Builders of small machines need a ready-made axis for light pick-and-place, dispensing, test rigs and small engraving machines. Today they line up motor, screw and guide themselves, and lose days to axes that bind. They need a screw-driven linear module with a stepper motor: bolt it down, connect the motor leads, fit a tool and run.

The module works lying flat, indoors, in a dry workshop at 10 to 40 °C, for a shift a day. Its parts may warm by 20 °C in use. It must find its home position without switches. A programming error will sometimes drive it into an end at full motor force; it must survive and drive off again. Tool tables are often longer than the slider and must pass over the end away from the motor.

The driver and supply stand in the customer's cabinet. Customers replace motors themselves, so the motor face must be standard.

This is a middle-priced product, and cost matters. The maker is a small machine shop working in batches. It can pay for one simple dedicated tool for this size, and has no labour for aligning modules by hand.

| Target or limit | Value |
| --- | --- |
| Yearly volume | 1,000 |
| Working stroke | 300 mm |
| Thrust at 100 mm/s | 400 N |
| Thrust at a crawl | 1,200 N |
| Payload, lying flat and centred | 30 kg |
| Repeatability, approached from one side | 0.1 mm |
| Length / width / height, without loose leads | at most 525 / 65 / 90 mm |
| Mass | at most 2.5 kg |
| Supply | 48 V DC |
| Motor face | NEMA 23 |
| Tool face | four M4 threads on a 30 mm square |
| Machine frame | 6 mm slot nuts, in rows 20 mm apart |

# The design

**What the loads ask for**

The working case is 400 N at 100 mm/s, which is 40 W at the slider. The hard case is a stall at 1,200 N against either end. The payload adds 300 N downward. Thrust acts at the tool face, above the screw, so it also tips the slider.

**Choosing the screw by its losses**

A 4 mm lead needs 100 / 4 = 25 turns a second, or 1500 rpm. A rolled 12 x 4 ball screw at 90% efficiency needs 400 x 0.004 / (2π x 0.9) = 0.28 N m. I allow 0.03 for drag and 0.08 for accelerating at 1 m/s², which makes 0.39 N m. A 56 mm long NEMA 23 motor of 1.2 N m holding torque should still pull about 0.6 N m at that speed on 48 V. A third stays in hand.

A sliding trapezoidal screw is cheaper. With greased friction of 0.15 it is about 44% efficient, and the same sum gives 0.69 N m, so the motor would stall. A ball screw with a 10 mm lead would give only 480 N at a crawl, and each full step becomes 0.05 mm instead of 0.02.

At a crawl I expect 0.85 N m from 2.8 A peak. Drag takes 0.03 N m of it, and the 0.82 left gives only about 1,160 N. So the driver is set to 2.8 x 0.88 / 0.85 = 2.9 A peak, which leaves 0.85 N m after drag: 0.85 x 0.9 x 2π / 0.004 = 1,200 N. With the slider nearest the motor, 314 mm of screw is in compression. Taken as pinned at both ends on its 9.9 mm root, it buckles at about 9.7 kN.

**One rail under the screw**

Two 12 mm round rods held at their ends would sag about 0.9 mm at mid-span under 30 kg (150 N each, 395 mm span, ends free to tilt). I use one 12 mm profile rail, 360 mm long and screwed down every 25 mm, with a long carriage. Rated thrust acts 17 mm above the screw and tips the carriage with 6.8 N m. Taken on half the steel block's length, that is about 420 N, against a rating of 3.72 kN.

The rail lies directly below the screw. Carriage top at 32 mm, 7 mm of slider and half the 22 mm nut put the screw axis 50 mm above the machine.

**All thrust goes to the far end**

A deep-groove bearing with an 8 mm bore bears only about 340 N along its axis, less than the rated thrust. I choose a double-row angular contact bearing, 8 x 22 x 11 mm, in the end plate. At rated load its life is (5200 / (1.41 x 400))³ million turns, about 8,700 hours at 1500 rpm.

A lip and a laser-cut retainer hold the outer ring, with a shim to take out the play. An M5 screw and washer clamp the inner ring to the ball screw's shoulder.

A second bearing block at the motor end would cost another bored seat to line up. The coupling centres that end instead. A 400 mm steel screw warming 20 °C on a cool bed grows 0.09 mm, and a rigid coupling would push that into the motor's bearings. A disc coupling of at most 40 N/mm along its axis turns it into about 4 N.

**Ends that can be hit**

If the nut ran into a turning shoulder, it could jam there. Both my stops stand still: the end plate, and a block in the rail's seat against the motor plate. The block stops the slider 2 mm short of the coupling. Travel between stops is 309 mm, which leaves 4.5 mm beyond the stroke at each end. Homing uses the same stops at a crawl, with the current cut from 2.9 to 1 A, so about 430 N before drag.

A stall on the near stop pulls the end plate away from the base at screw height. Its two M5 screws then carry 1200 x 49 / 9 / 2, about 3.3 kN each.

That stall also bends the narrow parts of the bearing retainer to 600 x 3.5 / 6.7, about 310 MPa by a rough sum. A stall on the far stop does the same to the nut cover: 600 x 3.3 / 6.7, about 300 MPa. Sheet of 304 yields at about 210 MPa, so both are cut from half-hard stainless 301. It yields at about 760 MPa, and 2 mm will do for a stall.

**Alignment made by machining**

The base carries the one dedicated tool that the brief allows, an extrusion die. At 1,000 lengths of 395 mm a year, it gives slots, screw cores and voids without milling them. The 6063-T6 section is 40 x 20 mm. The rail's seat is milled, 12.05 mm wide, and the dowel holes in the ends are reamed from a jig in that seat. Two 3 mm dowels then set each plate true to the rail. That jig is a second dedicated tool: the mill must do its work, or the buyer allow it, before release.

The plates and slider are 6061-T6 milled from bar. Castings would need tools of their own, and their seats would still be bored. The stop block is sawn from flat bar. The nut cover and bearing retainer are 2 mm half-hard stainless 301 sheet, laser cut.

**A slider that can come off**

The slider is 58 x 42 x 39 mm. One flank of its saddle is the datum against the carriage; the 0.3 mm of play is all on the other side. The nut lies toward the far end, so two of the four carriage screws can be reached from above. The other two lie under the nut. With the cover off, the slider moves 20 mm along the rail and frees them, and the screw stays in place.

**Motor and leads**

The motor plate's 38.15 mm bore takes the motor's boss and lets the 24 mm coupling pass through. Four leads run to two plugs, one for each phase. No cable moves with the slider.

**Order of assembly**

- Motor plate to base, then stop block and rail.
- Slider on the carriage, pushed against its datum flank and screwed down.
- Ball screw and nut through the slider from the far end, then the nut cover.
- End plate with its bearing, then the tail screw.
- Coupling through the motor plate, then the motor. The coupling's clamp screws are tightened last, so that its disc lies flat.

All screws get thread locker.

**Check against the brief**

| Target | Verdict |
| --- | --- |
| Stroke 300 mm | Met: 309 mm between stops |
| 400 N at 100 mm/s | To be tested: 0.39 N m needed, about 0.6 expected |
| 1,200 N at a crawl | To be tested: the sum for 2.9 A gives 1,200 N after drag, with nothing in hand; a shortfall calls for more current |
| Payload 30 kg | Met: 150 N, and 420 N of tipping, on half a carriage rated 3.72 kN |
| Repeatability 0.1 mm | To be tested: a screw 20 °C warmer shifts the slider by up to 0.08 mm, and the other errors have to be summed |
| Length, width, height | Met: 476, 56.4 and 78.2 mm, within 525, 65 and 90 |
| Mass 2.5 kg | Met by estimate: 2.1 to 2.2 kg |
| 48 V supply | Met: 61 W at the motor's shaft, from 144 W (48 V, 3 A) |
| NEMA 23, tool face | Met: 47.14 mm hole square, 38.15 mm bore; four M4 on 30 mm |
| 6 mm slot nuts, rows 20 mm apart | Met: 6.2 mm slots 20 mm apart, with nuts that turn in through the slot's mouth; the plates close the slots' ends |
| Long table over the far end | Met: slider top is 2 mm above the end plate |
| Home without switches | To be tested |
| Full-force stop at either end | To be tested: a stall bends the nut cover or the bearing retainer to about 310 MPa at most, and their sheet yields at about 760, but a hit at full speed is harder, and its force has to be worked out |
| No aligning by hand | Not shown: the tolerances from rail to screw have to be added up |
| One dedicated tool | Missed so far: the jig for the dowel holes is a second one, so the mill must do its work, or the buyer allow it |
| Cost | Not costed; to be priced before release |

These weak spots remain:

- The near stop is struck about 15.5 mm below the screw, so a full stall tips the carriage with about 19 N m, or 1,150 N on half of its 3.72 kN rating.
- That stall also moves the screw's end by roughly 0.5 mm. The disc stiffens as it bends, and I estimate 34 N on the standing motor shaft, whose bearing bears about 340.
- The motor stands 11 mm above the slider's top, so a long table can't pass over that end.
- The axis runs in open loop, and lost steps go unnoticed until it homes again. Whether the buyer needs an encoder stays open.
- There is no brake. Stood upright, the screw would run back when the current is off.
- Screw and rail are open to chips, with only wipers and seals to protect the balls. Engraving calls for a cover, which isn't in the model yet.

design.py (build123d, millimetres) builds the pieces and their assembly, and ends with product, the parts list, where each made piece names the folder of its shop programs. Its other words: bodies: what moves as one, the first standing still; joins: how the copies of a body hold; joints: a tree, each at 0 in the pose drawn; stops: copies that meet at the end of a range; couples: gears, screws, belts and cables; cables: drawn only; order: each copy with the way it comes from, and how far; show: about six seconds of the product at work; carries: the load of its use; yearly: how many are made in a year; spec: the ratings, loads, sizes and flows of such a product; aside: pushed off its place meanwhile; drives: what moves each axis; tools: tool points with their payload; unit: two parts of one bought reducer or screw. Part 1 of 2:

FILE: design.py
"""Ball screw linear module: NEMA 23 stepper, 12 x 4 ball screw, 12 mm profile rail, 300 mm of working stroke."""

import math

from build123d import *


# ---- Layout: x along the screw from the motor plate's inner face, z up from the base's underside
AXIS_Z = 50  # height of the screw's axis
SLIDER_X = 256  # middle of the slider
STROKE = 300  # working stroke, inside the two hard stops
EDGE = 0.4  # break of the outside edges
LEAD_IN = 0.5  # chamfer at the mouth of a seat
MOUTH = 0.2  # chamfer at the mouth of a screw hole
DRILL_POINT = 140

# ---- Metric screws: pitch, clearance hole, head diameter, socket across flats
PITCH = {2.5: 0.45, 3: 0.5, 4: 0.7, 5: 0.8}
CLEARANCE = {2.5: 2.7, 3: 3.4, 4: 4.5, 5: 5.5}
CAP_HEAD = {2.5: 4.5, 3: 5.5, 4: 7, 5: 8.5}
SOCKET = {2.5: 2, 3: 2.5, 4: 3, 5: 4}
BUTTON_HEAD = {3: (5.7, 1.65, 2), 5: (9.5, 2.75, 3)}  # ISO 7380: across, high, socket

# ---- Base, an extrusion with the 6 mm slots of the 20 series
BASE_L = 395
BASE_W = 40
BASE_H = 20
BASE_CORNER = 1
BASE_FILLET = 0.4
GUTTER_PITCH = 30  # two oil gutters beside the rail
GUTTER_W = 2
GUTTER_DEEP = 0.8
CORE_PITCH = 20  # screw cores and bottom slots
SLOT_OPEN = 6.2
SLOT_LIP = 1.6
SLOT_W = 11
SLOT_DEEP = 6.1
SLOT_FLOOR = 5.6
TOP_WALL = 2.4
BED_WALL = 5.6  # under the rail, for its threads
BOTTOM_WALL = 2
KEEL_W = 5.4  # width of the middle void between the bottom slots
SEAT_W = 12.05  # milled seat of the rail
SEAT_DEEP = 1
SEAT_Z = BASE_H - SEAT_DEEP
FOOT_SCREW = 5  # plates to base
FOOT_SCREW_L = 16
FOOT_TAP_DEEP = 16
DOWEL = 3  # two ISO 2338 m6 pins set each plate true to the rail's seat: pressed in the plate, sliding in the base
DOWEL_L = 10
DOWEL_PROUD = 4
DOWEL_PITCH = 27
DOWEL_Z = 16.5
DOWEL_PRESS = 0.01
DOWEL_PLAY = 0.02
DOWEL_HOLE_DEEP = 5.5  # in the base
DOWEL_DRILL = 2.8
DOWEL_DRILL_DEEP = 6
DOWEL_WALL = 1.5  # the extrusion is solid so far round a dowel

# ---- Profile rail and long carriage, miniature size 12 (MGN12H)
RAIL_L = 360
RAIL_W = 12
RAIL_H = 8
RAIL_WAIST = 10
RAIL_PITCH = 25
RAIL_HOLES = 16  # in the base; the first holds the stop block, the others the rail
RAIL_HOLE = 3.5
RAIL_CBORE = 6
RAIL_SINK = 4.5
RAIL_SCREW = 3
RAIL_SCREW_L = 8
GUIDE_H = 13  # rail's foot to carriage's top
CARRIAGE_GAP = 3
CARRIAGE_W = 27
CARRIAGE_L = 45.4
CARRIAGE_BLOCK_L = 32.4
CARRIAGE_SEAL = 0.8
CARRIAGE_PITCH = 20
CARRIAGE_SCREW = 3
CARRIAGE_SCREW_L = 8
CARRIAGE_TAP_DEEP = 3.5

# ---- Stop block: it lies in the rail's seat against the motor plate, and keeps the slider off the coupling
STOP_L = 28
STOP_W = RAIL_W
STOP_H = 18
STOP_FLOOR = RAIL_H - RAIL_SINK  # it takes the same screw as the rail

# ---- Stepper motor, NEMA 23
MOTOR_SIDE = 56.4
MOTOR_L = 56
MOTOR_CAP = 11
MOTOR_STACK = MOTOR_L - 2 * MOTOR_CAP
MOTOR_FLANGE = 5
MOTOR_CORNER = 4
MOTOR_FLAT = 37.2  # width of a side between its two corner hollows
MOTOR_HOLLOW_R = 4.5
MOTOR_RIM_R = 1.5
MOTOR_PITCH = 47.14
MOTOR_HOLE = 5.1
MOTOR_PILOT = 38.1
MOTOR_PILOT_H = 1.6
MOTOR_SHAFT = 6.35
MOTOR_SHAFT_L = 21
MOTOR_SHAFT_FLAT = 0.5
MOTOR_SHAFT_FLAT_L = 15
MOTOR_SCREW = 4
MOTOR_SCREW_L = 12
MOTOR_ROOM = 46.4  # bore of the yoke and of the caps
MOTOR_ROOM_DEEP = 5
MOTOR_BEARING_W = 7  # size 608
MOTOR_BEARING_Z = (-7.5, -54)
POLES = 8
POLE_W = 6
SHOE_W = 11
SHOE_T = 1
AIR_GAP = 0.15
COIL_T = 3
COIL_R = 18.9
ROTOR_D = 35
MAGNET_D = 32
MAGNET_T = 3
TIE_SCREW = 2.5
TIE_SCREW_L = 46
TIE_PITCH = 36
GROMMET = (10, 7, 4)  # lead outlet under the rear cap: wide, high, thick
GROMMET_PROUD = 2
GROMMET_Z = -48
WIRE_D = 1.5
WIRE_PITCH = 1.8

# ---- Motor plate and end plate
MOTOR_PLATE_W = 56
MOTOR_PLATE_T = 9
MOTOR_PLATE_TOP = 28  # above the axis
PILOT_BORE = 38.15  # takes the NEMA 23 boss
END_PLATE_W = 42
END_PLATE_T = 8
END_PLATE_TOP = 15  # above the axis
END_PLATE_BACK_T = 12  # the plate is thicker below a step in its outer face, for the bearing and the thrust
END_PLATE_STEP = 7  # above the axis
FOOT_CBORE = 9.5
FOOT_SINK = 5
FOOT_GAP = 0.5  # the plates end above the base's underside, which alone bears on the machine

# ---- Thrust end: a sealed double-row angular contact bearing 30/8, shimmed tight between a lip and a retainer.
# It takes all the thrust, both ways: 3.4 kN static along the axis, and 0.01 of end play at most (class C2).
BEARING_BORE = 8
BEARING_D = 22
BEARING_W = 11  # its crown stands bare above the step behind the plate
BEARING_INNER_D = 12.5
BEARING_SHIELD_D = 19
BEARING_EDGE = 0.3
BEARING_LIP_D = 20
SHIM_BORE = 16  # DIN 988
SHIM_T = 0.1  # chosen at assembly, 0.1 to 0.25, so that the retainer just nips the outer ring
SHIM_PLAY = 0.1
BEARING_SEAT_DEEP = BEARING_W + SHIM_T
RETAINER_W = 38  # a horseshoe
RETAINER_TOP = 4.5  # its arms end so far above the axis
RETAINER_T = 2
RETAINER_R = 1
RETAINER_HOLE = 18
RETAINER_CIRCLE = 29  # of its screws
RETAINER_ANGLES = (0, -60, -120, -180)
RETAINER_SCREW = 3
RETAINER_SCREW_L = 8
RETAINER_TAP_DEEP = 7
RETAINER_DRILL_DEEP = 8.5
TAIL_SCREW = 5  # clamps the inner ring against the ball screw's shoulder
TAIL_SCREW_L = 10
TAIL_TAP_DEEP = 11
WASHER = (5.3, 10, 1)  # ISO 7089 M5: bore, across, thick

# ---- Single disc coupling with clamp hubs: stiff in torsion and across, soft along the axis.
# Its thin, narrow disc gives when thrust and warming move the screw's end, and spares the motor's shaft.
COUPLING_D = 24
COUPLING_L = 25
COUPLING_X = 1  # its face toward the motor
COUPLING_TURN = 8  # its screws lean so far toward -y
COUPLING_GAP = 1.5  # between the hubs; it runs all round
HUB_L = (COUPLING_L - COUPLING_GAP) / 2
DISC = (15, 23, 0.2)  # bore, across, thick
DISC_CIRCLE = 19  # of the four spacers
DISC_SPACER = 3.5
SLIT = 1
CLAMP_SCREW = 2.5
CLAMP_SCREW_L = 10
CLAMP_OFFSET = 7.5  # screws from the axis
CLAMP_SEAT = 3  # heads above the slit's middle
CLAMP_CBORE = 5
CLAMP_Z = (COUPLING_L / 4, COUPLING_L * 3 / 4)

# ---- Rolled ball screw 12 x 4, right hand, with a cylindrical nut
SCREW_D = 12
LEAD = 4
GROOVE_R = 1.25
ROOT_D = 9.9
THREAD_X = COUPLING_X + COUPLING_L
THREAD_L = BASE_L + END_PLATE_BACK_T - BEARING_W - THREAD_X
DRIVE_D = 8
DRIVE_L = 12
JOURNAL_L = BEARING_W - 0.3  # shorter than the bearing, so that the washer bears on its ring
SHAFT_PLAY = 0.01
NUT_D = 22
NUT_L = 30
NUT_PLAY = 0.02
NUT_BORE = 12.1
WIPER_D = 17
WIPER_T = 2
KEY = (8, 4, 4)  # DIN 6885 A: long, wide, high
KEY_SUNK = 2  # in the nut's keyway
KEY_PRESS = 0.02  # that keyway is P9
KEY_END = 2  # from the nut's outer end

# ---- Slider, about the screw's axis
SLIDER_L = 58
SLIDER_W = 42
SLIDER_TOP = END_PLATE_TOP + 2  # a long table passes over the end plate
SADDLE_Z = SEAT_Z + GUIDE_H - AXIS_Z  # the face that lies on the carriage
SADDLE_PLAY = 0.3  # all at +y: the flank at -y is the datum that the carriage's ground side lies against
SADDLE_W = CARRIAGE_W + SADDLE_PLAY
SADDLE_DEEP = 4
SLIDER_BOTTOM = SADDLE_Z - SADDLE_DEEP
SLIDER_CBORE = 6.5
SLIDER_FLOOR = 5  # under the screws' heads, which lie below the nut
SLIDER_THROAT = 18
LOAD_PITCH = 30
LOAD_THREAD = 4
LOAD_TAP_DEEP = 10
LOAD_DRILL_DEEP = 12.5
POCKET_DEEP = 4  # in the far end; it sinks the nut's cover and its screws
POCKET_PLAY = 0.2
COVER = (32, 28, 4)  # wide, high, corner; sheet, opening and screws as the bearing retainer's
COVER_PITCH = 20
NUT_PROUD = 0.1  # of its seat, so that the cover clamps it
POCKET_X = SLIDER_L / 2 - POCKET_DEEP
SHOULDER_X = POCKET_X + NUT_PROUD - NUT_L
KEY_SLOT_W = 4.1
KEY_SLOT_Y = 12.5  # centre of its round end
KEY_SLOT_DEEP = 10.5  # below the pocket's floor

# ---- Two-way latching plugs, 4.2 mm pitch
PLUG_L = 22
PLUG_W = 12
PLUG_T = 6.4
PLUG_BODY_L = 13
PLUG_PITCH = 4.2
PLUG_TOWER = 3.8
PLUG_CAVITY = 2.6
LATCH = (15, 3.6, 1)  # long, wide, thick
CONTACT_L = 15
CONTACT_X = 4
PLUG_A = Pos(-43, 141, PLUG_T / 2) * Rot(0, 0, 184)
PLUG_B = Pos(-9, 166, PLUG_W / 2) * Rot(0, 0, 135) * Rot(90, 0, 0)

LOW = (Align.CENTER, Align.CENTER, Align.MIN)
HIGH = (Align.CENTER, Align.CENTER, Align.MAX)


def square(pitch):
    """The four corners of a square screw pattern."""
    return [(i * pitch / 2, j * pitch / 2) for i, j in ((-1, -1), (1, -1), (1, 1), (-1, 1))]


def tap_drill(thread):
    return round(thread - PITCH[thread], 2)


def point_length(d):
    return d / 2 / math.tan(math.radians(DRILL_POINT / 2))


def hole_form(*steps, mouth=0.0, point=False):
    """A stepped hole from z = 0 down. steps: (diameter, depth); it may have a chamfered mouth and end in the drill's point."""
    first = steps[0][0] / 2
    outline, top = [(0, 0), (first + mouth, 0)], mouth
    for d, depth in steps:
        outline += [(d / 2, -top)] * (top > 0) + [(d / 2, -depth)]
        top = depth
    with BuildPart() as form:
        with BuildSketch(Plane.XZ):
            Polygon(*outline, (0, -top - point * point_length(steps[-1][0])), align=None)
        revolve(axis=Axis.Z)
    return form.part


# ---------------------------------------------------------------- made pieces


def base_section():
    """The extruded section, about the middle of its underside."""
    flank = SLOT_DEEP - (SLOT_W - SLOT_FLOOR) / 2
    core = CORE_PITCH / 2
    inner = core - (BASE_H / 2 - SLOT_DEEP)
    low, high, bed = (BASE_H - SLOT_FLOOR) / 2, (BASE_H + SLOT_FLOOR) / 2, BASE_H - BED_WALL

    def both_sides(half):
        return half + [(-x, y) for x, y in reversed(half)]

    room = [(SLOT_W / 2, flank), (SLOT_FLOOR / 2, SLOT_DEEP)]
    slot = both_sides([(SLOT_OPEN / 2, 0), (SLOT_OPEN / 2, SLOT_LIP), (SLOT_W / 2, SLOT_LIP), *room])
    near, far = core - SLOT_W / 2, (DOWEL_PITCH - DOWEL) / 2 - DOWEL_WALL
    top_void = [(near, BASE_H - flank), (core - SLOT_FLOOR / 2, BASE_H - SLOT_DEEP), (far, BASE_H - SLOT_DEEP), (far, BASE_H - TOP_WALL), (near, BASE_H - TOP_WALL)]
    middle_void = both_sides([(KEEL_W / 2, BOTTOM_WALL), (KEEL_W / 2, low - inner + KEEL_W / 2), (inner, low), (inner, high), (inner - bed + high, bed)])
    gutter_r = (GUTTER_W**2 / 4 + GUTTER_DEEP**2) / (2 * GUTTER_DEEP)
    with BuildSketch() as section:
        Rectangle(BASE_W, BASE_H, align=(Align.CENTER, Align.MIN))
        fillet(section.vertices(), BASE_CORNER)
        corners = section.vertices()
        with Locations((-core, 0), (core, 0), Location((BASE_W / 2, BASE_H / 2), 90), Location((-BASE_W / 2, BASE_H / 2), -90)):
            Polygon(*slot, align=None, mode=Mode.SUBTRACT)
        Polygon(*top_void, align=None, mode=Mode.SUBTRACT)
        Polygon(*[(-x, y) for x, y in reversed(top_void)], align=None, mode=Mode.SUBTRACT)
        Polygon(*middle_void, align=None, mode=Mode.SUBTRACT)
        fillet([v for v in section.vertices() if all(v.distance_to(c) > 0.01 for c in corners)], BASE_FILLET)
        with Locations((0, BASE_H - GUTTER_DEEP + gutter_r)), GridLocations(GUTTER_PITCH, 0, 2, 1):
            Circle(gutter_r, mode=Mode.SUBTRACT)
        with Locations((0, BASE_H / 2)), GridLocations(CORE_PITCH, 0, 2, 1):
            Circle(tap_drill(FOOT_SCREW) / 2, mode=Mode.SUBTRACT)
    return section.sketch


RAIL_HOLE_X = [(k - (RAIL_HOLES - 1) / 2) * RAIL_PITCH for k in range(RAIL_HOLES)]
RAIL_X = RAIL_PITCH / 2  # the rail's middle, from the base's
STOP_SCREW_X = BASE_L / 2 + RAIL_HOLE_X[0]


def make_base():
    """Along x, about the middle of its underside."""
    section = Plane.YZ * base_section()
    rail_hole = hole_form((RAIL_SCREW, BED_WALL - SEAT_DEEP), mouth=MOUTH)
    end_hole = hole_form((FOOT_SCREW, FOOT_TAP_DEEP), mouth=MOUTH)
    dowel_hole = hole_form((DOWEL + DOWEL_PLAY, DOWEL_HOLE_DEEP), (DOWEL_DRILL, DOWEL_DRILL_DEEP), mouth=EDGE, point=True)
    with BuildPart() as base:
        extrude(section, amount=BASE_L / 2, both=True)
        with Locations((0, 0, BASE_H)):  # rail seat
            Box(BASE_L, SEAT_W, SEAT_DEEP, align=HIGH, mode=Mode.SUBTRACT)
        with Locations(*[(x, 0, SEAT_Z) for x in RAIL_HOLE_X]):
            add(rail_hole, mode=Mode.SUBTRACT)
        for end in (-1, 1):  # each end is tapped and reamed for its plate
            with Locations(Plane((end * BASE_L / 2, 0, BASE_H / 2), x_dir=(0, 1, 0), z_dir=(end, 0, 0))), GridLocations(CORE_PITCH, 0, 2, 1):
                add(end_hole, mode=Mode.SUBTRACT)
            with Locations(Plane((end * BASE_L / 2, 0, DOWEL_Z), x_dir=(0, 1, 0), z_dir=(end, 0, 0))), GridLocations(DOWEL_PITCH, 0, 2, 1):
                add(dowel_hole, mode=Mode.SUBTRACT)
    return base.part


FOOT_HOLES = [(side * CORE_PITCH / 2, BASE_H / 2 - AXIS_Z) for side in (-1, 1)]
DOWEL_HOLES = [(side * DOWEL_PITCH / 2, DOWEL_Z - AXIS_Z) for side in (-1, 1)]
RETAINER_HOLES = [(RETAINER_CIRCLE / 2 * math.cos(math.radians(a)), RETAINER_CIRCLE / 2 * math.sin(math.radians(a))) for a in RETAINER_ANGLES]
PLATE_BOTTOM = FOOT_GAP - AXIS_Z


def retainer_hole():
    return hole_form((RETAINER_SCREW, RETAINER_TAP_DEEP), (tap_drill(RETAINER_SCREW), RETAINER_DRILL_DEEP), mouth=MOUTH, point=True)


def plate_blank(width, top, thick):
    """What both plates share, about the screw's axis: the inner face on z = 0, y up."""
    foot_hole = hole_form((FOOT_CBORE, FOOT_SINK), (CLEARANCE[FOOT_SCREW], thick), mouth=MOUTH)
    dowel_hole = hole_form((DOWEL - DOWEL_PRESS, thick), mouth=EDGE)
    with BuildPart() as plate:
        with BuildSketch() as outline:
            with Locations((0, PLATE_BOTTOM)):
                Rectangle(width, top - PLATE_BOTTOM, align=(Align.CENTER, Align.MIN))
            chamfer(outline.vertices(), EDGE)
        extrude(amount=-thick)
        chamfer(plate.edges().filter_by(Plane.XY), EDGE)
        with Locations(*DOWEL_HOLES):
            add(dowel_hole, mode=Mode.SUBTRACT)
        with Locations(*[Location((x, y, -thick), (180, 0, 0)) for x, y in FOOT_HOLES]):
            add(foot_hole, mode=Mode.SUBTRACT)
    return plate.part


def make_motor_plate():
    blank = plate_blank(MOTOR_PLATE_W, MOTOR_PLATE_TOP, MOTOR_PLATE_T)
    screw_hole = hole_form((MOTOR_SCREW, MOTOR_PLATE_T), mouth=MOUTH)
    with BuildPart() as plate:
        add(blank)
        Hole(PILOT_BORE / 2)
        chamfer(plate.edges(Select.LAST).filter_by(GeomType.CIRCLE), LEAD_IN)
        with Locations(Location((0, 0, -MOTOR_PLATE_T), (180, 0, 0))), Locations(*square(MOTOR_PITCH)):
            add(screw_hole, mode=Mode.SUBTRACT)
    return plate.part


def make_end_plate():
    blank = plate_blank(END_PLATE_W, END_PLATE_TOP, END_PLATE_BACK_T)
    seat = hole_form((BEARING_D, BEARING_SEAT_DEEP), (BEARING_LIP_D, END_PLATE_BACK_T), mouth=LEAD_IN)
    screw_hole = retainer_hole()
    top, step, face, back = END_PLATE_TOP, END_PLATE_STEP, -END_PLATE_T, -END_PLATE_BACK_T
    with BuildPart() as plate:
        add(blank)
        with BuildSketch(Plane.YZ):  # the step, with both its edges broken
            Polygon((step - EDGE, back), (top, back), (top, face + EDGE), (top - EDGE, face), (step, face), (step, back + EDGE), align=None)
        extrude(amount=END_PLATE_W, both=True, mode=Mode.SUBTRACT)
        with Locations(Location((0, 0, back), (0, 180, 0))):
            add(seat, mode=Mode.SUBTRACT)
            with Locations(*RETAINER_HOLES):
                add(screw_hole, mode=Mode.SUBTRACT)
    return plate.part


def make_stop_block():
    """Along x from the motor plate, about the middle of its underside."""
    screw_hole = hole_form((RAIL_CBORE, STOP_H - STOP_FLOOR), (CLEARANCE[RAIL_SCREW], STOP_H), mouth=MOUTH)
    with BuildPart() as block:
        Box(STOP_L, STOP_W, STOP_H, align=(Align.MIN, Align.CENTER, Align.MIN))
        with Locations((STOP_SCREW_X, 0, STOP_H)):
            add(screw_hole, mode=Mode.SUBTRACT)
    return block.part


def make_slider():
    """About the screw's axis. The nut goes in from +x and lies beyond the two nearer carriage screws;
    with its cover off, the slider is pushed off the nut along the rail, which frees the other two."""
    carriage_hole = hole_form((SLIDER_CBORE, SLIDER_TOP - SADDLE_Z - SLIDER_FLOOR), (CLEARANCE[CARRIAGE_SCREW], SLIDER_TOP - SADDLE_Z), mouth=MOUTH)
    load_hole = hole_form((LOAD_THREAD, LOAD_TAP_DEEP), (tap_drill(LOAD_THREAD), LOAD_DRILL_DEEP), mouth=MOUTH, point=True)
    nut_seat = hole_form((NUT_D, POCKET_X - SHOULDER_X), (SLIDER_THROAT, SLIDER_L), mouth=LEAD_IN)
    screw_hole = retainer_hole()
    wide, high, corner = COVER
    flank = SADDLE_W / 2
    with BuildPart() as slider:
        with BuildSketch(Plane.XY.offset(SLIDER_BOTTOM)) as outline:
            Rectangle(SLIDER_L, SLIDER_W)
            chamfer(outline.vertices(), EDGE)
        extrude(amount=SLIDER_TOP - SLIDER_BOTTOM)
        chamfer(slider.edges().filter_by(Plane.XY), EDGE)
        with BuildSketch(Plane.YZ), Locations((SADDLE_PLAY / 2, SLIDER_BOTTOM)):  # saddle, with lead-ins
            Polygon((flank + EDGE, 0), (flank, EDGE), (flank, SADDLE_DEEP), (-flank, SADDLE_DEEP), (-flank, EDGE), (-flank - EDGE, 0), align=None)
        extrude(amount=SLIDER_L, both=True, mode=Mode.SUBTRACT)
        with Locations((0, 0, SLIDER_TOP)):
            with Locations(*square(CARRIAGE_PITCH)):
                add(carriage_hole, mode=Mode.SUBTRACT)
            with Locations(*square(LOAD_PITCH)):
                add(load_hole, mode=Mode.SUBTRACT)
        with BuildSketch(Plane.YZ.offset(POCKET_X)):  # pocket of the cover
            RectangleRounded(wide + 2 * POCKET_PLAY, high + 2 * POCKET_PLAY, corner + POCKET_PLAY)
        extrude(amount=POCKET_DEEP, mode=Mode.SUBTRACT)
        chamfer(slider.faces().sort_by(Axis.X)[-1].inner_wires()[0].edges(), EDGE)
        with Locations(Plane.YZ.offset(POCKET_X)):
            add(nut_seat, mode=Mode.SUBTRACT)
            with Locations(*square(COVER_PITCH)):
                add(screw_hole, mode=Mode.SUBTRACT)
        with BuildSketch(Plane.YZ.offset(POCKET_X)), Locations((KEY_SLOT_Y / 2, 0)):  # slot of the nut's key
            SlotCenterToCenter(KEY_SLOT_Y, KEY_SLOT_W)
        extrude(amount=-KEY_SLOT_DEEP, mode=Mode.SUBTRACT)
    return slider.part


def make_nut_cover():
    """It presses the ball nut against the slider's shoulder."""
    with BuildPart() as cover:
        with BuildSketch():
            RectangleRounded(*COVER)
            Circle(RETAINER_HOLE / 2, mode=Mode.SUBTRACT)
            with Locations(*square(COVER_PITCH)):
                Circle(CLEARANCE[RETAINER_SCREW] / 2, mode=Mode.SUBTRACT)
        extrude(amount=RETAINER_T)
    return cover.part


def make_bearing_retainer():
    """About the screw's axis, open toward +y."""
    with BuildPart() as retainer:
        with BuildSketch() as outline:
            for across, mode in ((RETAINER_W, Mode.ADD), (RETAINER_HOLE, Mode.SUBTRACT)):
                Circle(across / 2, mode=mode)
                Rectangle(across, RETAINER_W, align=(Align.CENTER, Align.MIN), mode=mode)
            split(bisect_by=Plane.ZX.offset(RETAINER_TOP), keep=Keep.BOTTOM)
            fillet(outline.vertices().group_by(Axis.Y)[-1], RETAINER_R)
            with Locations(*RETAINER_HOLES):
                Circle(CLEARANCE[RETAINER_SCREW] / 2, mode=Mode.SUBTRACT)
        extrude(amount=RETAINER_T)
    return retainer.part


# ---------------------------------------------------------------- coupling: along z from the motor's side


def make_coupling():
    """The two hubs; their screws come from +y and draw the slits, at -x, shut on the shafts."""
    screw_hole = hole_form((CLAMP_CBORE, COUPLING_D / 2 - CLAMP_SEAT), (CLEARANCE[CLAMP_SCREW], COUPLING_D / 2), (CLAMP_SCREW, COUPLING_D))
    motor_bore = hole_form((MOTOR_SHAFT, HUB_L), mouth=LEAD_IN)
    screw_bore = hole_form((DRIVE_D, HUB_L), mouth=LEAD_IN)
    with BuildPart() as hubs:
        Cylinder(COUPLING_D / 2, COUPLING_L, align=LOW)
        chamfer(hubs.edges().filter_by(GeomType.CIRCLE), LEAD_IN)
        with Locations((0, 0, COUPLING_L / 2)):
            Cylinder(COUPLING_D, COUPLING_GAP, mode=Mode.SUBTRACT)
        with Locations(Rot(180, 0, 0)):
            add(motor_bore, mode=Mode.SUBTRACT)
        with Locations((0, 0, COUPLING_L)):
            add(screw_bore, mode=Mode.SUBTRACT)
        with Locations(*[Location((-CLAMP_OFFSET, COUPLING_D / 2, z), (-90, 0, 0)) for z in CLAMP_Z]):
            add(screw_hole, mode=Mode.SUBTRACT)
        Box(COUPLING_D, SLIT, COUPLING_L, align=(Align.MAX, Align.CENTER, Align.MIN), mode=Mode.SUBTRACT)
    return hubs.part


def make_coupling_disc():
    """The spring disc is fast to each hub at two opposite spacers, a quarter turn from the other hub's, and bends between them."""
    bore, across, thick = DISC
    with BuildPart() as disc:
        with BuildSketch(Plane.XY.offset(COUPLING_L / 2)):
            Circle(across / 2)
            Circle(bore / 2, mode=Mode.SUBTRACT)
        extrude(amount=thick / 2, both=True)
        for angle, side in ((45, HIGH), (135, LOW)):
            with Locations((0, 0, COUPLING_L / 2)), PolarLocations(DISC_CIRCLE / 2, 2, angle):
                Cylinder(DISC_SPACER / 2, COUPLING_GAP / 2, align=side)
    return disc.part


# ---------------------------------------------------------------- stepper motor: flange on z = 0, shaft toward +z, leads at -y


def motor_outline():
    """The square frame with its corners hollowed for the mounting screws."""
    with BuildSketch() as outline:
        Rectangle(MOTOR_SIDE, MOTOR_FLAT)
        Rectangle(MOTOR_FLAT, MOTOR_SIDE)
        hollows = [v for v in outline.vertices() if max(abs(v.X), abs(v.Y)) < MOTOR_SIDE / 2 - 1]
        rims = [v for v in outline.vertices() if v not in hollows]
        fillet(hollows, MOTOR_HOLLOW_R)
        fillet([v for v in outline.vertices() if any(v.distance_to(r) < 0.01 for r in rims)], MOTOR_RIM_R)
    return outline.sketch


def make_motor_front_cap():
    outline = motor_outline()
    with BuildPart() as cap:
        extrude(outline, amount=-MOTOR_CAP)
        with BuildSketch():
            RectangleRounded(MOTOR_SIDE, MOTOR_SIDE, MOTOR_CORNER)
            with Locations(*square(MOTOR_PITCH)):
                Circle(MOTOR_HOLE / 2, mode=Mode.SUBTRACT)
        extrude(amount=-MOTOR_FLANGE)
        Cylinder(MOTOR_PILOT / 2, MOTOR_PILOT_H, align=LOW)
        chamfer(cap.edges().group_by(Axis.Z)[-1], MOUTH)
        with BuildSketch(Plane.XY.offset(-MOTOR_CAP)):  # room for the winding heads
            Circle(MOTOR_ROOM / 2)
        extrude(amount=MOTOR_ROOM_DEEP, mode=Mode.SUBTRACT)
        with Locations((0, 0, MOTOR_BEARING_Z[0])):
            Cylinder(BEARING_D / 2, MOTOR_BEARING_W, align=LOW, mode=Mode.SUBTRACT)
        Hole(BEARING_INNER_D / 2)
        with Locations((0, 0, -MOTOR_CAP)), Locations(*square(TIE_PITCH)):
            Cylinder(TIE_SCREW / 2, MOTOR_ROOM_DEEP, align=LOW, mode=Mode.SUBTRACT)
    return cap.part


def make_motor_stator():
    outline, bore = motor_outline(), ROTOR_D / 2 + AIR_GAP
    with BuildSketch() as shoes:
        with PolarLocations(bore, POLES):
            Rectangle(4 * SHOE_T, SHOE_W)
        Circle(bore + SHOE_T, mode=Mode.INTERSECT)
    with BuildPart() as stator:
        with BuildSketch(Plane.XY.offset(-MOTOR_CAP)):
            add(outline)
            Circle(MOTOR_ROOM / 2, mode=Mode.SUBTRACT)
            with PolarLocations(bore, POLES):
                Rectangle(MOTOR_ROOM / 2 - bore, POLE_W, align=(Align.MIN, Align.CENTER))
            add(shoes.sketch)
            Circle(bore, mode=Mode.SUBTRACT)
            with Locations(*square(TIE_PITCH)):
                Circle(CLEARANCE[TIE_SCREW] / 2, mode=Mode.SUBTRACT)
        extrude(amount=-MOTOR_STACK)
    return stator.part


def make_motor_windings():
    with BuildPart() as windings:
        with BuildSketch(*[Plane(Pos(0, 0, -MOTOR_L / 2) * Rot(0, 0, k * 360 / POLES) * Plane.YZ.offset(COIL_R).location) for k in range(POLES)]):
            RectangleRounded(POLE_W + 2 * COIL_T, MOTOR_STACK + 2 * COIL_T, COIL_T)
            Rectangle(POLE_W, MOTOR_STACK, mode=Mode.SUBTRACT)
        extrude(amount=COIL_T)
    return windings.part


def make_motor_rear_cap():
    outline = Plane.XY.offset(-MOTOR_L) * motor_outline()
    with BuildPart() as cap:
        extrude(outline, amount=MOTOR_CAP)
        chamfer(cap.edges().group_by(Axis.Z)[0], EDGE)
        with Locations((0, 0, MOTOR_CAP - MOTOR_L)):  # room for the winding heads
            Cylinder(MOTOR_ROOM / 2, MOTOR_ROOM_DEEP, align=HIGH, mode=Mode.SUBTRACT)
        with Locations((0, 0, MOTOR_BEARING_Z[1])):
            Cylinder(BEARING_D / 2, MOTOR_BEARING_W, align=LOW, mode=Mode.SUBTRACT)
        Hole(BEARING_INNER_D / 2)
        with Locations((0, -MOTOR_SIDE / 2, GROMMET_Z)):  # lead outlet
            Box(GROMMET[0], 2 * GROMMET[1], GROMMET[2], mode=Mode.SUBTRACT)
        with Locations(Location((0, 0, -MOTOR_L), (180, 0, 0))), Locations(*square(TIE_PITCH)):
            CounterBoreHole(CLEARANCE[TIE_SCREW] / 2, CAP_HEAD[TIE_SCREW] / 2 + 0.1, TIE_SCREW)
    return cap.part


def make_motor_rotor():
    """Shaft and two pole cups with the magnet between them."""
    front, rear = MOTOR_BEARING_Z[0] + MOTOR_BEARING_W, MOTOR_BEARING_Z[1]
    with BuildPart() as rotor:
        with Locations((0, 0, front)):
            Cylinder(MOTOR_SHAFT / 2 - SHAFT_PLAY / 2, MOTOR_SHAFT_L - front, align=LOW)
            chamfer(rotor.edges().sort_by(Axis.Z)[-1], EDGE)
            Cylinder(BEARING_BORE / 2, front - rear, align=HIGH)
        with Locations((0, 0, MOTOR_BEARING_Z[0])):  # shoulders for the bearings
            Cylinder(BEARING_BORE / 2 + 1, front - rear - 2 * MOTOR_BEARING_W, align=HIGH)
        with Locations((0, 0, -MOTOR_L / 2)):
            Cylinder(ROTOR_D / 2, MOTOR_STACK - 2)
        with BuildSketch(Plane.XY.offset(-MOTOR_L / 2)):
            Circle(ROTOR_D)
            Circle(MAGNET_D / 2, mode=Mode.SUBTRACT)
        extrude(amount=MAGNET_T / 2, both=True, mode=Mode.SUBTRACT)
        with Locations((0, MOTOR_SHAFT / 2 - MOTOR_SHAFT_FLAT, MOTOR_SHAFT_L)):
            Box(MOTOR_SHAFT, MOTOR_SHAFT, MOTOR_SHAFT_FLAT_L, align=(Align.CENTER, Align.MIN, Align.MAX), mode=Mode.SUBTRACT)
    return rotor.part


WIRE_OFFSETS = [(k - 1.5) * WIRE_PITCH for k in range(4)]


def make_motor_grommet():
    with BuildPart() as grommet:
        with BuildSketch(Plane.ZX.offset(-MOTOR_SIDE / 2 - GROMMET_PROUD)):
            with Locations((GROMMET_Z, 0)):
                RectangleRounded(GROMMET[2], GROMMET[0], EDGE)
            with Locations(*[(GROMMET_Z, offset) for offset in WIRE_OFFSETS]):
                Circle(WIRE_D / 2, mode=Mode.SUBTRACT)
        extrude(amount=GROMMET[1])
    return grommet.part


# ---------------------------------------------------------------- ball screw, guide, bearing


def make_ball_screw():
    """Along z; the thread starts on z = 0, above the drive end."""
    turn = Helix(LEAD, LEAD, ROOT_D / 2 + GROOVE_R)
    tail_hole = hole_form((TAIL_SCREW, TAIL_TAP_DEEP), (tap_drill(TAIL_SCREW), TAIL_TAP_DEEP + 3 * PITCH[TAIL_SCREW]), mouth=MOUTH, point=True)
    with BuildPart() as groove:
        with BuildSketch(Plane.XZ):
            with Locations((ROOT_D / 2 + GROOVE_R, 0)):
                Circle(GROOVE_R)
        sweep(path=turn, is_frenet=True)
    with BuildPart() as screw:
        Cylinder(SCREW_D / 2, THREAD_L, align=LOW, rotation=(0, 0, 90))
        with Locations(*[(0, 0, k * LEAD) for k in range(-1, math.ceil(THREAD_L / LEAD) + 1)]):
            add(groove.part, mode=Mode.SUBTRACT)
        Cylinder(DRIVE_D / 2 - SHAFT_PLAY / 2, DRIVE_L, align=HIGH)
        with Locations((0, 0, THREAD_L)):
            Cylinder(BEARING_BORE / 2, JOURNAL_L, align=LOW)
        rims = screw.edges().filter_by(GeomType.CIRCLE).sort_by(Axis.Z)
        chamfer([rims[0], rims[-1]], LEAD_IN)
        with Locations((0, 0, THREAD_L + JOURNAL_L)):
            add(tail_hole, mode=Mode.SUBTRACT)
    return screw.part


KEY_SEAT = Plane((NUT_D / 2 - KEY_SUNK, 0, (NUT_L - KEY[0]) / 2 - KEY_END), x_dir=(0, 0, 1), z_dir=(1, 0, 0))


def make_ball_nut():
    """Along z about its middle; the keyway looks toward +x."""
    with BuildPart() as nut:
        Cylinder(NUT_D / 2 - NUT_PLAY / 2, NUT_L)
        chamfer(nut.edges().filter_by(GeomType.CIRCLE), LEAD_IN)
        Hole(NUT_BORE / 2)
        with Locations((0, 0, (NUT_L - WIPER_T) / 2), (0, 0, (WIPER_T - NUT_L) / 2)):  # seats of the wipers
            Cylinder(WIPER_D / 2, WIPER_T, mode=Mode.SUBTRACT)
        with BuildSketch(KEY_SEAT):
            SlotOverall(KEY[0], KEY[1] - KEY_PRESS)
        extrude(amount=KEY_SUNK, mode=Mode.SUBTRACT)
    return nut.part


def make_nut_key():
    with BuildPart() as key:
        with BuildSketch():
            SlotOverall(*KEY[:2])
        extrude(amount=KEY[2])
        chamfer(key.edges().filter_by(Plane.XY), MOUTH)
    return key.part


def make_nut_wiper():
    with BuildPart() as wiper:
        Cylinder(WIPER_D / 2, WIPER_T)
        Hole(NUT_BORE / 2)
    return wiper.part


def rail_section(play):
    """The rail's section with its two ball tracks, grown by the play."""
    w, n, h = RAIL_W / 2 + play, RAIL_WAIST / 2 + play, RAIL_H
    with BuildSketch(Plane.YZ) as section:
        Polygon((0, -play), (w, -play), (w, h * 0.45), (n, h * 0.58), (n, h * 0.68), (w, h * 0.8), (w, h * 0.95 + play), (w - h * 0.05, h + play), (0, h + play), align=None)
        mirror(about=Plane.YZ)
    return section.sketch


def make_rail():
    section = rail_section(0)
    with BuildPart() as rail:
        extrude(section, amount=RAIL_L / 2, both=True)
        with Locations(*[(x - RAIL_X, 0, RAIL_H) for x in RAIL_HOLE_X[1:]]):
            CounterBoreHole(RAIL_HOLE / 2, RAIL_CBORE / 2, RAIL_SINK)
    return rail.part


def make_carriage():
    """Steel block, ball return caps and end seals, about the rail's foot."""
    track, height = rail_section(0.15), GUIDE_H - CARRIAGE_GAP
    with BuildPart() as carriage:
        with Locations((0, 0, CARRIAGE_GAP)):
            Box(CARRIAGE_BLOCK_L, CARRIAGE_W, height, align=LOW)
            chamfer(carriage.edges().filter_by(Axis.X).group_by(Axis.Z)[-1], MOUTH)
            Box(CARRIAGE_L - 2 * CARRIAGE_SEAL, CARRIAGE_W - 2 * EDGE, height - EDGE, align=LOW)
            Box(CARRIAGE_L, CARRIAGE_W - 4 * EDGE, height - 2 * EDGE, align=LOW)
        extrude(track, amount=CARRIAGE_L / 2, both=True, mode=Mode.SUBTRACT)
        with Locations((0, 0, GUIDE_H)), Locations(*square(CARRIAGE_PITCH)):
            Hole(CARRIAGE_SCREW / 2, CARRIAGE_TAP_DEEP)
    return carriage.part


def make_bearing(bore, width):
    """A ball bearing with its seals or shields, which lie below the rings' faces."""
    with BuildPart() as bearing:
        Cylinder(BEARING_D / 2, width, align=LOW)
        chamfer(bearing.edges().filter_by(GeomType.CIRCLE), BEARING_EDGE)
        Hole(bore / 2)
        with BuildSketch(Plane.XY, Plane.XY.offset(width - BEARING_EDGE)):
            Circle(BEARING_SHIELD_D / 2)
            Circle(BEARING_INNER_D / 2, mode=Mode.SUBTRACT)
        extrude(amount=BEARING_EDGE, mode=Mode.SUBTRACT)
    return bearing.part


def make_bearing_outer_ring():
    return make_bearing(BEARING_INNER_D + 0.1, BEARING_W)


def make_bearing_inner_ring():
    with BuildPart() as ring:
        Cylinder(BEARING_INNER_D / 2, BEARING_W, align=LOW)
        Hole(BEARING_BORE / 2)
    return ring.part


def make_motor_bearings():
    bearing = make_bearing(BEARING_BORE + SHAFT_PLAY, MOTOR_BEARING_W)
    with BuildPart() as bearings:
        with Locations(*[(0, 0, z) for z in MOTOR_BEARING_Z]):
            add(bearing)
    return bearings.part


def make_motor_tie_screws():
    screw = make_cap_screw(TIE_SCREW, TIE_SCREW_L)
    with BuildPart() as screws:
        with Locations(Location((0, 0, TIE_SCREW - MOTOR_L), (180, 0, 0))), Locations(*square(TIE_PITCH)):
            add(screw)
    return screws.part


# ---------------------------------------------------------------- fasteners and plugs


def make_cap_screw(d, length):
    """ISO 4762."""
    with BuildPart() as screw:
        Cylinder(d / 2, length, align=HIGH)
        chamfer(screw.edges().sort_by(Axis.Z)[0], 0.12 * d)
        Cylinder(CAP_HEAD[d] / 2, d, align=LOW)
        chamfer(screw.edges().sort_by(Axis.Z)[-1], 0.09 * d)
        with BuildSketch(Plane.XY.offset(d)):
            RegularPolygon(SOCKET[d] / 2, 6, major_radius=False)
        extrude(amount=-0.55 * d, mode=Mode.SUBTRACT)
    return screw.part


def make_button_screw(d, length):
    """ISO 7380."""
    across, high, socket = BUTTON_HEAD[d]
    with BuildPart() as screw:
        with BuildSketch(Plane.XZ):
            with BuildLine():
                Polyline((0.22 * across, high), (0, high), (0, 0), (across / 2, 0), (across / 2, 0.15 * high))
                RadiusArc((across / 2, 0.15 * high), (0.22 * across, high), -across / 2)
            make_face()
        revolve(axis=Axis.Z)
        Cylinder(d / 2, length, align=HIGH)
        chamfer(screw.edges().sort_by(Axis.Z)[0], 0.12 * d)
        with BuildSketch(Plane.XY.offset(high)):
            RegularPolygon(socket / 2, 6, major_radius=False)
        extrude(amount=-0.65 * high, mode=Mode.SUBTRACT)
    return screw.part


def make_dowel():
    """ISO 2338."""
    with BuildPart() as dowel:
        Cylinder(DOWEL / 2, DOWEL_L, align=LOW)
        chamfer(dowel.edges().filter_by(GeomType.CIRCLE), 0.1 * DOWEL)
    return dowel.part


def make_washer(bore, across, thick):
    with BuildPart() as washer:
        Cylinder(across / 2, thick, align=LOW)
        Hole(bore / 2)
    return washer.part


def make_plug_housing():
    """Along x from the face where the leads enter; the latch is on +z."""
    long, wide, thick = LATCH
    with BuildPart() as plug:
        with BuildSketch(Plane.YZ):
            RectangleRounded(PLUG_W, PLUG_T, LEAD_IN)
        extrude(amount=PLUG_BODY_L)
        with BuildSketch(Plane.YZ) as towers:
            with GridLocations(PLUG_PITCH, 0, 2, 1):
                Rectangle(PLUG_TOWER, PLUG_TOWER)
            chamfer(towers.vertices().group_by(Axis.Y)[0].sort_by(Axis.X)[:2], 2 * EDGE)  # one tower is keyed
        extrude(amount=PLUG_L)
        with BuildSketch(Plane.YZ), GridLocations(PLUG_PITCH, 0, 2, 1):
            Circle(PLUG_CAVITY / 2)
        extrude(amount=PLUG_L, mode=Mode.SUBTRACT)
        with BuildSketch(Plane.XZ):
            with Locations((PLUG_BODY_L - long / 2, PLUG_T / 2 + thick)):
                Rectangle(long, thick, align=Align.MIN)
                Polygon((long - 2 * thick, 0), (long - 2 * thick, -thick), (long, 0), align=None)
            with Locations((PLUG_BODY_L, PLUG_T / 2)):
                Rectangle(2 * thick, thick, align=(Align.MAX, Align.MIN))
        extrude(amount=wide / 2, both=True)
    return plug.part


def make_plug_contact():
    """A crimped socket contact, along x."""
    with BuildPart() as contact:
        with BuildSketch(Plane.YZ.offset(CONTACT_X)):
            Circle(PLUG_CAVITY / 2)
            Circle(WIRE_D / 2, mode=Mode.SUBTRACT)
        extrude(amount=CONTACT_L)
    return contact.part


# ---------------------------------------------------------------- places


def along(x, y=0, z=AXIS_Z, way=1):
    """A place whose z points along the module (way = -1: toward the motor) and whose y points up."""
    return Plane((x, y, z), x_dir=(0, way, 0), z_dir=(way, 0, 0)).location

END_X = BASE_L + END_PLATE_BACK_T
MOTOR_AT = along(-MOTOR_PLATE_T)
COUPLING_AT = along(COUPLING_X) * Rot(0, 0, COUPLING_TURN)
ROTOR_AT = MOTOR_AT * Rot(0, 0, COUPLING_TURN + 90)  # the shaft's flat faces the hub's slit, so both jaws bear on its round
CARRIAGE_AT = Pos(SLIDER_X, 0, SEAT_Z)
NUT_AT = along(SLIDER_X + SHOULDER_X + NUT_L / 2)
COVER_AT = along(SLIDER_X + SHOULDER_X + NUT_L)
TRAVEL = [STOP_L + SLIDER_L / 2 - SLIDER_X, BASE_L - SLIDER_L / 2 - SLIDER_X]
MARGIN = (TRAVEL[1] - TRAVEL[0] - STROKE) / 2

if __name__ == "__main__":
    rail_screw = make_cap_screw(RAIL_SCREW, RAIL_SCREW_L)
    slider_screw = make_cap_screw(CARRIAGE_SCREW, CARRIAGE_SCREW_L)
    foot_screw = make_cap_screw(FOOT_SCREW, FOOT_SCREW_L)
    motor_screw = make_cap_screw(MOTOR_SCREW, MOTOR_SCREW_L)
    clamp_screw = make_cap_screw(CLAMP_SCREW, CLAMP_SCREW_L)
    retainer_screw = make_button_screw(RETAINER_SCREW, RETAINER_SCREW_L)
    dowel = make_dowel()
    wiper = make_nut_wiper()
    housing = make_plug_housing()
    contact = make_plug_contact()
    assembly = Compound(children=[
        Pos(BASE_L / 2, 0, 0) * make_base(),  # Base-1
        Pos(0, 0, SEAT_Z) * make_stop_block(),  # Stop block-1
        Pos(BASE_L / 2 + RAIL_X, 0, SEAT_Z) * make_rail(),  # Rail-1
        *[Pos(BASE_L / 2 + x, 0, SEAT_Z + RAIL_H - RAIL_SINK) * rail_screw for x in RAIL_HOLE_X],  # Rail screw
        CARRIAGE_AT * make_carriage(),  # Carriage-1
        Pos(SLIDER_X, 0, AXIS_Z) * make_slider(),  # Slider-1
        *[Pos(SLIDER_X + x, y, AXIS_Z + SADDLE_Z + SLIDER_FLOOR) * slider_screw for x, y in square(CARRIAGE_PITCH)],  # Slider screw
        along(THREAD_X) * make_ball_screw(),  # Ball screw-1
        NUT_AT * make_ball_nut(),  # Ball nut-1
        *[NUT_AT * Pos(0, 0, end * (NUT_L - WIPER_T) / 2) * wiper for end in (-1, 1)],  # Nut wiper
        NUT_AT * KEY_SEAT.location * make_nut_key(),  # Nut key-1
        COVER_AT * make_nut_cover(),  # Nut cover-1
        *[COVER_AT * Pos(x, y, RETAINER_T) * retainer_screw for x, y in square(COVER_PITCH)],  # Cover screw
        COUPLING_AT * make_coupling(),  # Coupling-1
        COUPLING_AT * make_coupling_disc(),  # Coupling disc-1
        *[COUPLING_AT * Location((-CLAMP_OFFSET, CLAMP_SEAT, z), (-90, 0, 0)) * clamp_screw for z in CLAMP_Z],  # Clamp screw
        along(BASE_L, way=-1) * make_end_plate(),  # End plate-1
        along(END_X - BEARING_SEAT_DEEP) * make_washer(SHIM_BORE, BEARING_D - SHIM_PLAY, SHIM_T),  # Shim-1
        along(END_X - BEARING_W) * make_bearing_outer_ring(),  # Bearing outer ring-1
        along(END_X - BEARING_W) * make_bearing_inner_ring(),  # Bearing inner ring-1
        along(END_X) * make_bearing_retainer(),  # Bearing retainer-1
        *[along(END_X + RETAINER_T, y, AXIS_Z + z) * retainer_screw for y, z in RETAINER_HOLES],  # Retainer screw
        along(END_X) * make_washer(*WASHER),  # Washer-1
        along(END_X + WASHER[2]) * make_button_screw(TAIL_SCREW, TAIL_SCREW_L),  # Tail screw-1
        along(0) * make_motor_plate(),  # Motor plate-1
        *[along(FOOT_SINK - MOTOR_PLATE_T, y, AXIS_Z + z, -1) * foot_screw for y, z in FOOT_HOLES],  # Plate screw
        *[along(END_X - FOOT_SINK, y, AXIS_Z + z) * foot_screw for y, z in FOOT_HOLES],  # Plate screw
        *[along(DOWEL_PROUD, y, AXIS_Z + z, -1) * dowel for y, z in DOWEL_HOLES],  # Dowel
        *[along(BASE_L - DOWEL_PROUD, y, AXIS_Z + z) * dowel for y, z in DOWEL_HOLES],  # Dowel
        MOTOR_AT * make_motor_front_cap(),  # Motor front cap-1
        MOTOR_AT * make_motor_stator(),  # Motor stator-1
        MOTOR_AT * make_motor_windings(),  # Motor windings-1
        MOTOR_AT * make_motor_rear_cap(),  # Motor rear cap-1
        ROTOR_AT * make_motor_rotor(),  # Motor rotor-1
        MOTOR_AT * make_motor_grommet(),  # Motor grommet-1
        MOTOR_AT * make_motor_bearings(),  # Motor bearings-1
        MOTOR_AT * make_motor_tie_screws(),  # Motor tie screws-1
        *[along(-MOTOR_PLATE_T - MOTOR_FLANGE, y, AXIS_Z + z, -1) * motor_screw for y, z in square(MOTOR_PITCH)],  # Motor screw
        *[plug * housing for plug in (PLUG_A, PLUG_B)],  # Plug housing
        *[plug * Pos(0, side * PLUG_PITCH / 2, 0) * contact for plug in (PLUG_A, PLUG_B) for side in (-1, 1)],  # Plug contact
    ])


# ---------------------------------------------------------------- product


def copies(name, count, first=1):
    return [f"{name}-{k}" for k in range(first, first + count)]


def thread(male, d, pitch, start, end):
    return {"male": male, "d": d, "pitch": pitch, "from": list(start), "to": list(end)}


def lead(colour, outlet, run, plug, side):
    """A motor lead from its winding, down through the grommet, along its run and into a contact of its plug."""
    x, y, belly = GROMMET_Z - MOTOR_PLATE_T, WIRE_OFFSETS[outlet], AXIS_Z - MOTOR_SIDE / 2
    entry, crimp = [(plug * Pos(depth, side * PLUG_PITCH / 2, 0)).position for depth in (0, CONTACT_X + 2)]
    points = [Vector(x, y, AXIS_Z - COIL_R - COIL_T), Vector(x, y, belly - GROMMET_PROUD - 1), *map(Vector, run), entry, crimp]
    ways = [(b - a).normalized() + (c - b).normalized() for a, b, c in zip(points[1:], points[2:-2], points[3:])]
    ways = [Vector(w.X, w.Y, w.Z * (p.Z > WIRE_D)) for p, w in zip(points[2:], ways)]
    ways = [Vector(0, 0, -1)] * 2 + ways + [crimp - entry] * 2
    return {"d": WIRE_D, "finish": f"{colour} plastic", "through": [["frame", list(p), list(w.normalized())] for p, w in zip(points, ways)]}


BLUE_RUN = [(-54, 9, 7), (-46, 23, 1), (-33, 40, 0.8), (-21, 51, 0.8), (-8, 57, 0.8), (4, 62, 0.8), (17, 76, 0.8), (26, 91, 0.8), (29, 106, 0.8), (22, 120, 0.8), (8, 129, 0.8), (-10, 129, 0.8),
            (-29, 121, 0.8), (-42, 104, 0.8), (-44, 85, 1), (-37, 62, 3), (-23, 53, 5), (-2, 54, 6), (19, 64, 6), (29, 81, 7.5), (31, 98, 7.5), (31, 112, 7.5), (33, 124, 7.5), (29, 137, 7), (16, 148, 5), (3, 157, 4)]
GREEN_RUN = [(-53.5, 7, 7), (-44.5, 22, 1), (-31.5, 39, 0.8), (-20, 49.5, 0.8), (-7.5, 55, 0.8), (5, 60.5, 0.8), (18.5, 75, 0.8), (27.5, 90, 2), (27.5, 106, 2.5), (21, 118.5, 1), (7.5, 127, 0.8), (-10, 127, 0.8),
             (-28, 119.5, 0.8), (-40, 104, 0.8), (-41.5, 88, 0.8), (-31, 70, 1.5), (-13, 61, 3), (8, 63, 4.3), (27, 80, 5.8), (31, 95, 5.8), (30, 112, 5.8), (22, 126, 4.5), (8, 133, 3.5), (-6, 139, 3), (-25, 139.5, 3.2)]
RED_RUN = [(-53, 4.5, 7), (-41, 18, 1), (-23, 38, 0.8), (-11, 47, 0.8), (3, 54, 1), (15, 66, 2.5), (23.5, 83, 3.1), (25, 97, 3.2), (22, 112, 2.5), (12, 121.5, 1), (-3, 124, 0.8), (-18, 120, 0.8),
           (-30, 108, 0.8), (-33, 91, 0.8), (-24, 75, 0.8), (-7, 64.5, 2.2), (11, 64.5, 7.5), (30, 81, 9), (41, 96, 6), (42, 111, 3), (35, 127, 1.5), (24, 138, 1), (8, 144, 1.5), (-9, 143, 3), (-27, 143, 3.2)]
YELLOW_RUN = [(-52.5, 2, 7), (-39.5, 17, 1), (-21.5, 37, 0.8), (-10, 45.5, 0.8), (4.5, 52.5, 1), (17, 65, 2.5), (26, 83, 3), (26.5, 97, 4), (23.5, 113, 4), (13, 123, 2.5), (-3, 125.5, 2.3), (-19, 121.5, 2.3),
              (-32, 110, 2.3), (-41, 97, 2.6), (-43, 82, 3.2), (-37, 62, 4.8), (-23, 53, 6.8), (-2, 54, 7.8), (19, 64, 7.8), (29, 81, 11), (31, 98, 9.5), (31, 112, 9.3), (33, 124, 9.3), (29, 137, 9), (16, 148, 8), (3, 157, 8)]

MOTOR = "hybrid stepper motor 57HS56, NEMA 23, two phases, 2.8 A, 1.2 N m, shaft 6.35"
BALL_SCREW = f"ball screw and nut {SCREW_D} x {LEAD}, thread {THREAD_L} long, cylindrical nut {NUT_D} x {NUT_L}, ends machined"
GUIDE = f"profile rail and carriage miniature 12, long, {RAIL_L} long, 3.72 kN"
BEARING = f"double-row angular contact ball bearing 30/8-2RS C2, {BEARING_BORE} x {BEARING_D} x {BEARING_W}, 5.2 kN"
COUPLING = f"single disc coupling {COUPLING_D} x {COUPLING_L} with clamp hubs, bores {MOTOR_SHAFT} and {DRIVE_D}, 2 N m, axial stiffness 40 N/mm at most"
PLUG = "two-way latching plug, 4.2 mm pitch, 9 A"
SLATE = "#444356 anodised aluminium"
MOTOR_COPIES = ["Motor front cap-1", "Motor stator-1", "Motor windings-1", "Motor rear cap-1", "Motor rotor-1", "Motor grommet-1", "Motor bearings-1", "Motor tie screws-1"]
NUT_COPIES = ["Ball nut-1", *copies("Nut wiper", 2)]
COVERED = [f"Rail screw-{k + 1}" for k, x in enumerate(RAIL_HOLE_X) if abs(BASE_L / 2 + x - SLIDER_X) < (CARRIAGE_L + RAIL_CBORE) / 2]
UP, FAR, NEAR = [0, 0, 1], [1, 0, 0], [-1, 0, 0]
TOOL_POINT = [SLIDER_X, 0, AXIS_Z + SLIDER_TOP]
SPEED = 100  # mm/s, at 1500 rpm
THRUST = 400  # N, at that speed
STALL = 1200  # N, at a crawl
PAYLOAD = 30  # kg, lying flat

product = {
    "name": "Ball screw linear module, NEMA 23, 300 mm stroke",
    "yearly": 1000,
    "pieces": {
        "Base": {"folder": "base", "material": "aluminium 6063-T6", "finish": "aluminium"},
        "Motor plate": {"folder": "motor_plate", "material": "aluminium 6061-T6", "finish": "black anodised"},
        "End plate": {"folder": "end_plate", "material": "aluminium 6061-T6", "finish": SLATE},
        "Slider": {"folder": "slider", "material": "aluminium 6061-T6", "finish": SLATE},
        "Stop block": {"folder": "stop_block", "material": "aluminium 6061-T6", "finish": "aluminium"},
        "Nut cover": {"folder": "nut_cover", "material": "stainless steel 301 half-hard", "finish": "stainless steel"},
        "Bearing retainer": {"folder": "bearing_retainer", "material": "stainless steel 301 half-hard", "finish": "stainless steel"},
        "Motor front cap": {"bought": MOTOR, "material": "die-cast aluminium", "finish": "aluminium", "grams": 52},
        "Motor stator": {"bought": MOTOR, "material": "laminated steel", "finish": "black paint", "grams": 330},
        "Motor windings": {"bought": MOTOR, "material": "copper", "finish": "copper", "grams": 50},
        "Motor rear cap": {"bought": MOTOR, "material": "die-cast aluminium", "finish": "aluminium", "grams": 48},
        "Motor rotor": {"bought": MOTOR, "material": "steel", "finish": "ground steel", "grams": 190},
        "Motor grommet": {"bought": MOTOR, "material": "PA6", "finish": "black plastic", "grams": 0.3},
        "Motor bearings": {"bought": MOTOR, "material": "bearing steel", "finish": "bright steel", "grams": 23},
        "Motor tie screws": {"bought": MOTOR, "material": "steel", "finish": "zinc steel", "grams": 7},
        "Coupling": {"bought": COUPLING, "material": "aluminium", "finish": "aluminium", "grams": 24,
                     "threads": [thread(False, CLAMP_SCREW, PITCH[CLAMP_SCREW], (-CLAMP_OFFSET, -SLIT / 2, z), (-CLAMP_OFFSET, CLAMP_SEAT - CLAMP_SCREW_L - 1, z)) for z in CLAMP_Z]},
        "Coupling disc": {"bought": COUPLING, "material": "stainless spring steel 301", "finish": "grey steel", "grams": 0.6},
        "Ball screw": {"bought": BALL_SCREW, "material": "bearing steel", "finish": "bright steel", "grams": 285,
                       "threads": [thread(True, SCREW_D, LEAD, (0, 0, 0), (0, 0, THREAD_L)),
                                   thread(False, TAIL_SCREW, PITCH[TAIL_SCREW], (0, 0, THREAD_L + JOURNAL_L), (0, 0, THREAD_L + JOURNAL_L - TAIL_TAP_DEEP))]},
        "Ball nut": {"bought": BALL_SCREW, "material": "bearing steel", "finish": "grey steel", "grams": 58,
                     "threads": [thread(False, SCREW_D, LEAD, (0, 0, -NUT_L / 2), (0, 0, NUT_L / 2))]},
        "Nut wiper": {"bought": BALL_SCREW, "material": "acetal (POM)", "finish": "black plastic", "grams": 0.3},
        "Rail": {"bought": GUIDE, "material": "bearing steel", "finish": "ground steel", "grams": 234},
        "Carriage": {"bought": GUIDE, "material": "bearing steel", "finish": "ground steel", "grams": 54,
                     "threads": [thread(False, CARRIAGE_SCREW, PITCH[CARRIAGE_SCREW], (x, y, GUIDE_H), (x, y, GUIDE_H - CARRIAGE_TAP_DEEP)) for x, y in square(CARRIAGE_PITCH)]},
        "Bearing outer ring": {"bought": BEARING, "material": "bearing steel", "finish": "bright steel", "grams": 14},
        "Bearing inner ring": {"bought": BEARING, "material": "bearing steel", "finish": "bright steel", "grams": 6},
        "Rail screw": {"bought": f"ISO4762 M{RAIL_SCREW}x{RAIL_SCREW_L}", "finish": "stainless steel"},
        "Slider screw": {"bought": f"ISO4762 M{CARRIAGE_SCREW}x{CARRIAGE_SCREW_L}", "finish": "blackened steel"},
        "Clamp screw": {"bought": f"ISO4762 M{CLAMP_SCREW}x{CLAMP_SCREW_L}", "finish": "blackened steel"},
        "Plate screw": {"bought": f"ISO4762 M{FOOT_SCREW}x{FOOT_SCREW_L}", "finish": "stainless steel"},
        "Motor screw": {"bought": f"ISO4762 M{MOTOR_SCREW}x{MOTOR_SCREW_L}", "finish": "blackened steel"},
        "Retainer screw": {"bought": f"ISO7380 M{RETAINER_SCREW}x{RETAINER_SCREW_L}", "finish": "stainless steel"},
        "Cover screw": {"bought": f"ISO7380 M{RETAINER_SCREW}x{RETAINER_SCREW_L}", "finish": "stainless steel"},
        "Nut key": {"bought": f"parallel key DIN6885 A {KEY[1]} x {KEY[2]} x {KEY[0]}, steel C45", "material": "steel C45", "finish": "bright steel", "grams": 0.9},
        "Dowel": {"bought": f"ISO2338 {DOWEL}x{DOWEL_L}", "finish": "ground steel"},
        "Tail screw": {"bought": f"ISO7380 M{TAIL_SCREW}x{TAIL_SCREW_L}", "finish": "blackened steel"},
        "Washer": {"bought": f"ISO7089 M{TAIL_SCREW}"},
        "Shim": {"bought": f"shim ring DIN 988 {SHIM_BORE} x {BEARING_D} x {SHIM_T}", "material": "spring steel", "finish": "bright steel", "grams": 0.14},
        "Plug housing": {"bought": PLUG, "material": "PA6", "finish": "white plastic", "grams": 1.2},
        "Plug contact": {"bought": PLUG, "material": "brass", "finish": "tin", "grams": 0.2},
    },
    "bodies": {
        "frame": ["Base-1"],
        "slider": ["Slider-1", "Carriage-1", *NUT_COPIES, "Nut key-1", "Nut cover-1", *copies("Cover screw", 4), *copies("Slider screw", 4)],
        "screw": ["Ball screw-1", "Motor rotor-1", "Coupling-1", "Coupling disc-1", *copies("Clamp screw", 2), "Bearing inner ring-1", "Washer-1", "Tail screw-1"],
    },
    "joins": [["Coupling-1", "Motor rotor-1", "clamp"], ["Coupling-1", "Ball screw-1", "clamp"], ["Nut key-1", "Ball nut-1", "press"],
              *[[name, "Motor plate-1", "press"] for name in copies("Dowel", 2)], *[[name, "End plate-1", "press"] for name in copies("Dowel", 2, 3)]],
    "joints": [
        {"name": "travel", "type": "slide", "on": "frame", "moves": "slider", "at": [SLIDER_X, 0, SEAT_Z + GUIDE_H], "axis": FAR, "range": TRAVEL},
        {"name": "screw", "type": "hinge", "on": "frame", "moves": "screw", "at": [END_X - BEARING_W / 2, 0, AXIS_Z], "axis": FAR},
    ],
    # Both stops stand still. They are met at a crawl and at 1 A (430 N), to find home; at work the controller's limits keep the slider 4.5 short of each.
    "stops": [{"joint": "travel", "at": TRAVEL[0], "between": ["Slider-1", "Stop block-1"]}, {"joint": "travel", "at": TRAVEL[1], "between": ["Slider-1", "End plate-1"]}],
    "couples": [{"follows": "screw", "drive": "travel", "ratio": -360 / LEAD, "between": ["Ball screw-1", "Ball nut-1"], "unit": True}],
    # On 48 V the motor pulls out at 0.6 N m at full speed, and stalls at 0.88 N m at a crawl; drag takes 0.03 of that, and the screw passes on 90% of the rest.
    # Rated thrust takes 0.28 N m, drag 0.03, and 1 m/s2 with the payload 0.08: a third of the pull-out torque stays in hand.
    "drives": [{"joint": "travel", "by": ["Motor stator-1", "Motor rotor-1"], "rated": THRUST, "peak": STALL, "speed": SPEED, "brake": False}],
    "tools": [{"on": "Slider-1", "at": TOOL_POINT, "payload_kg": PAYLOAD}],
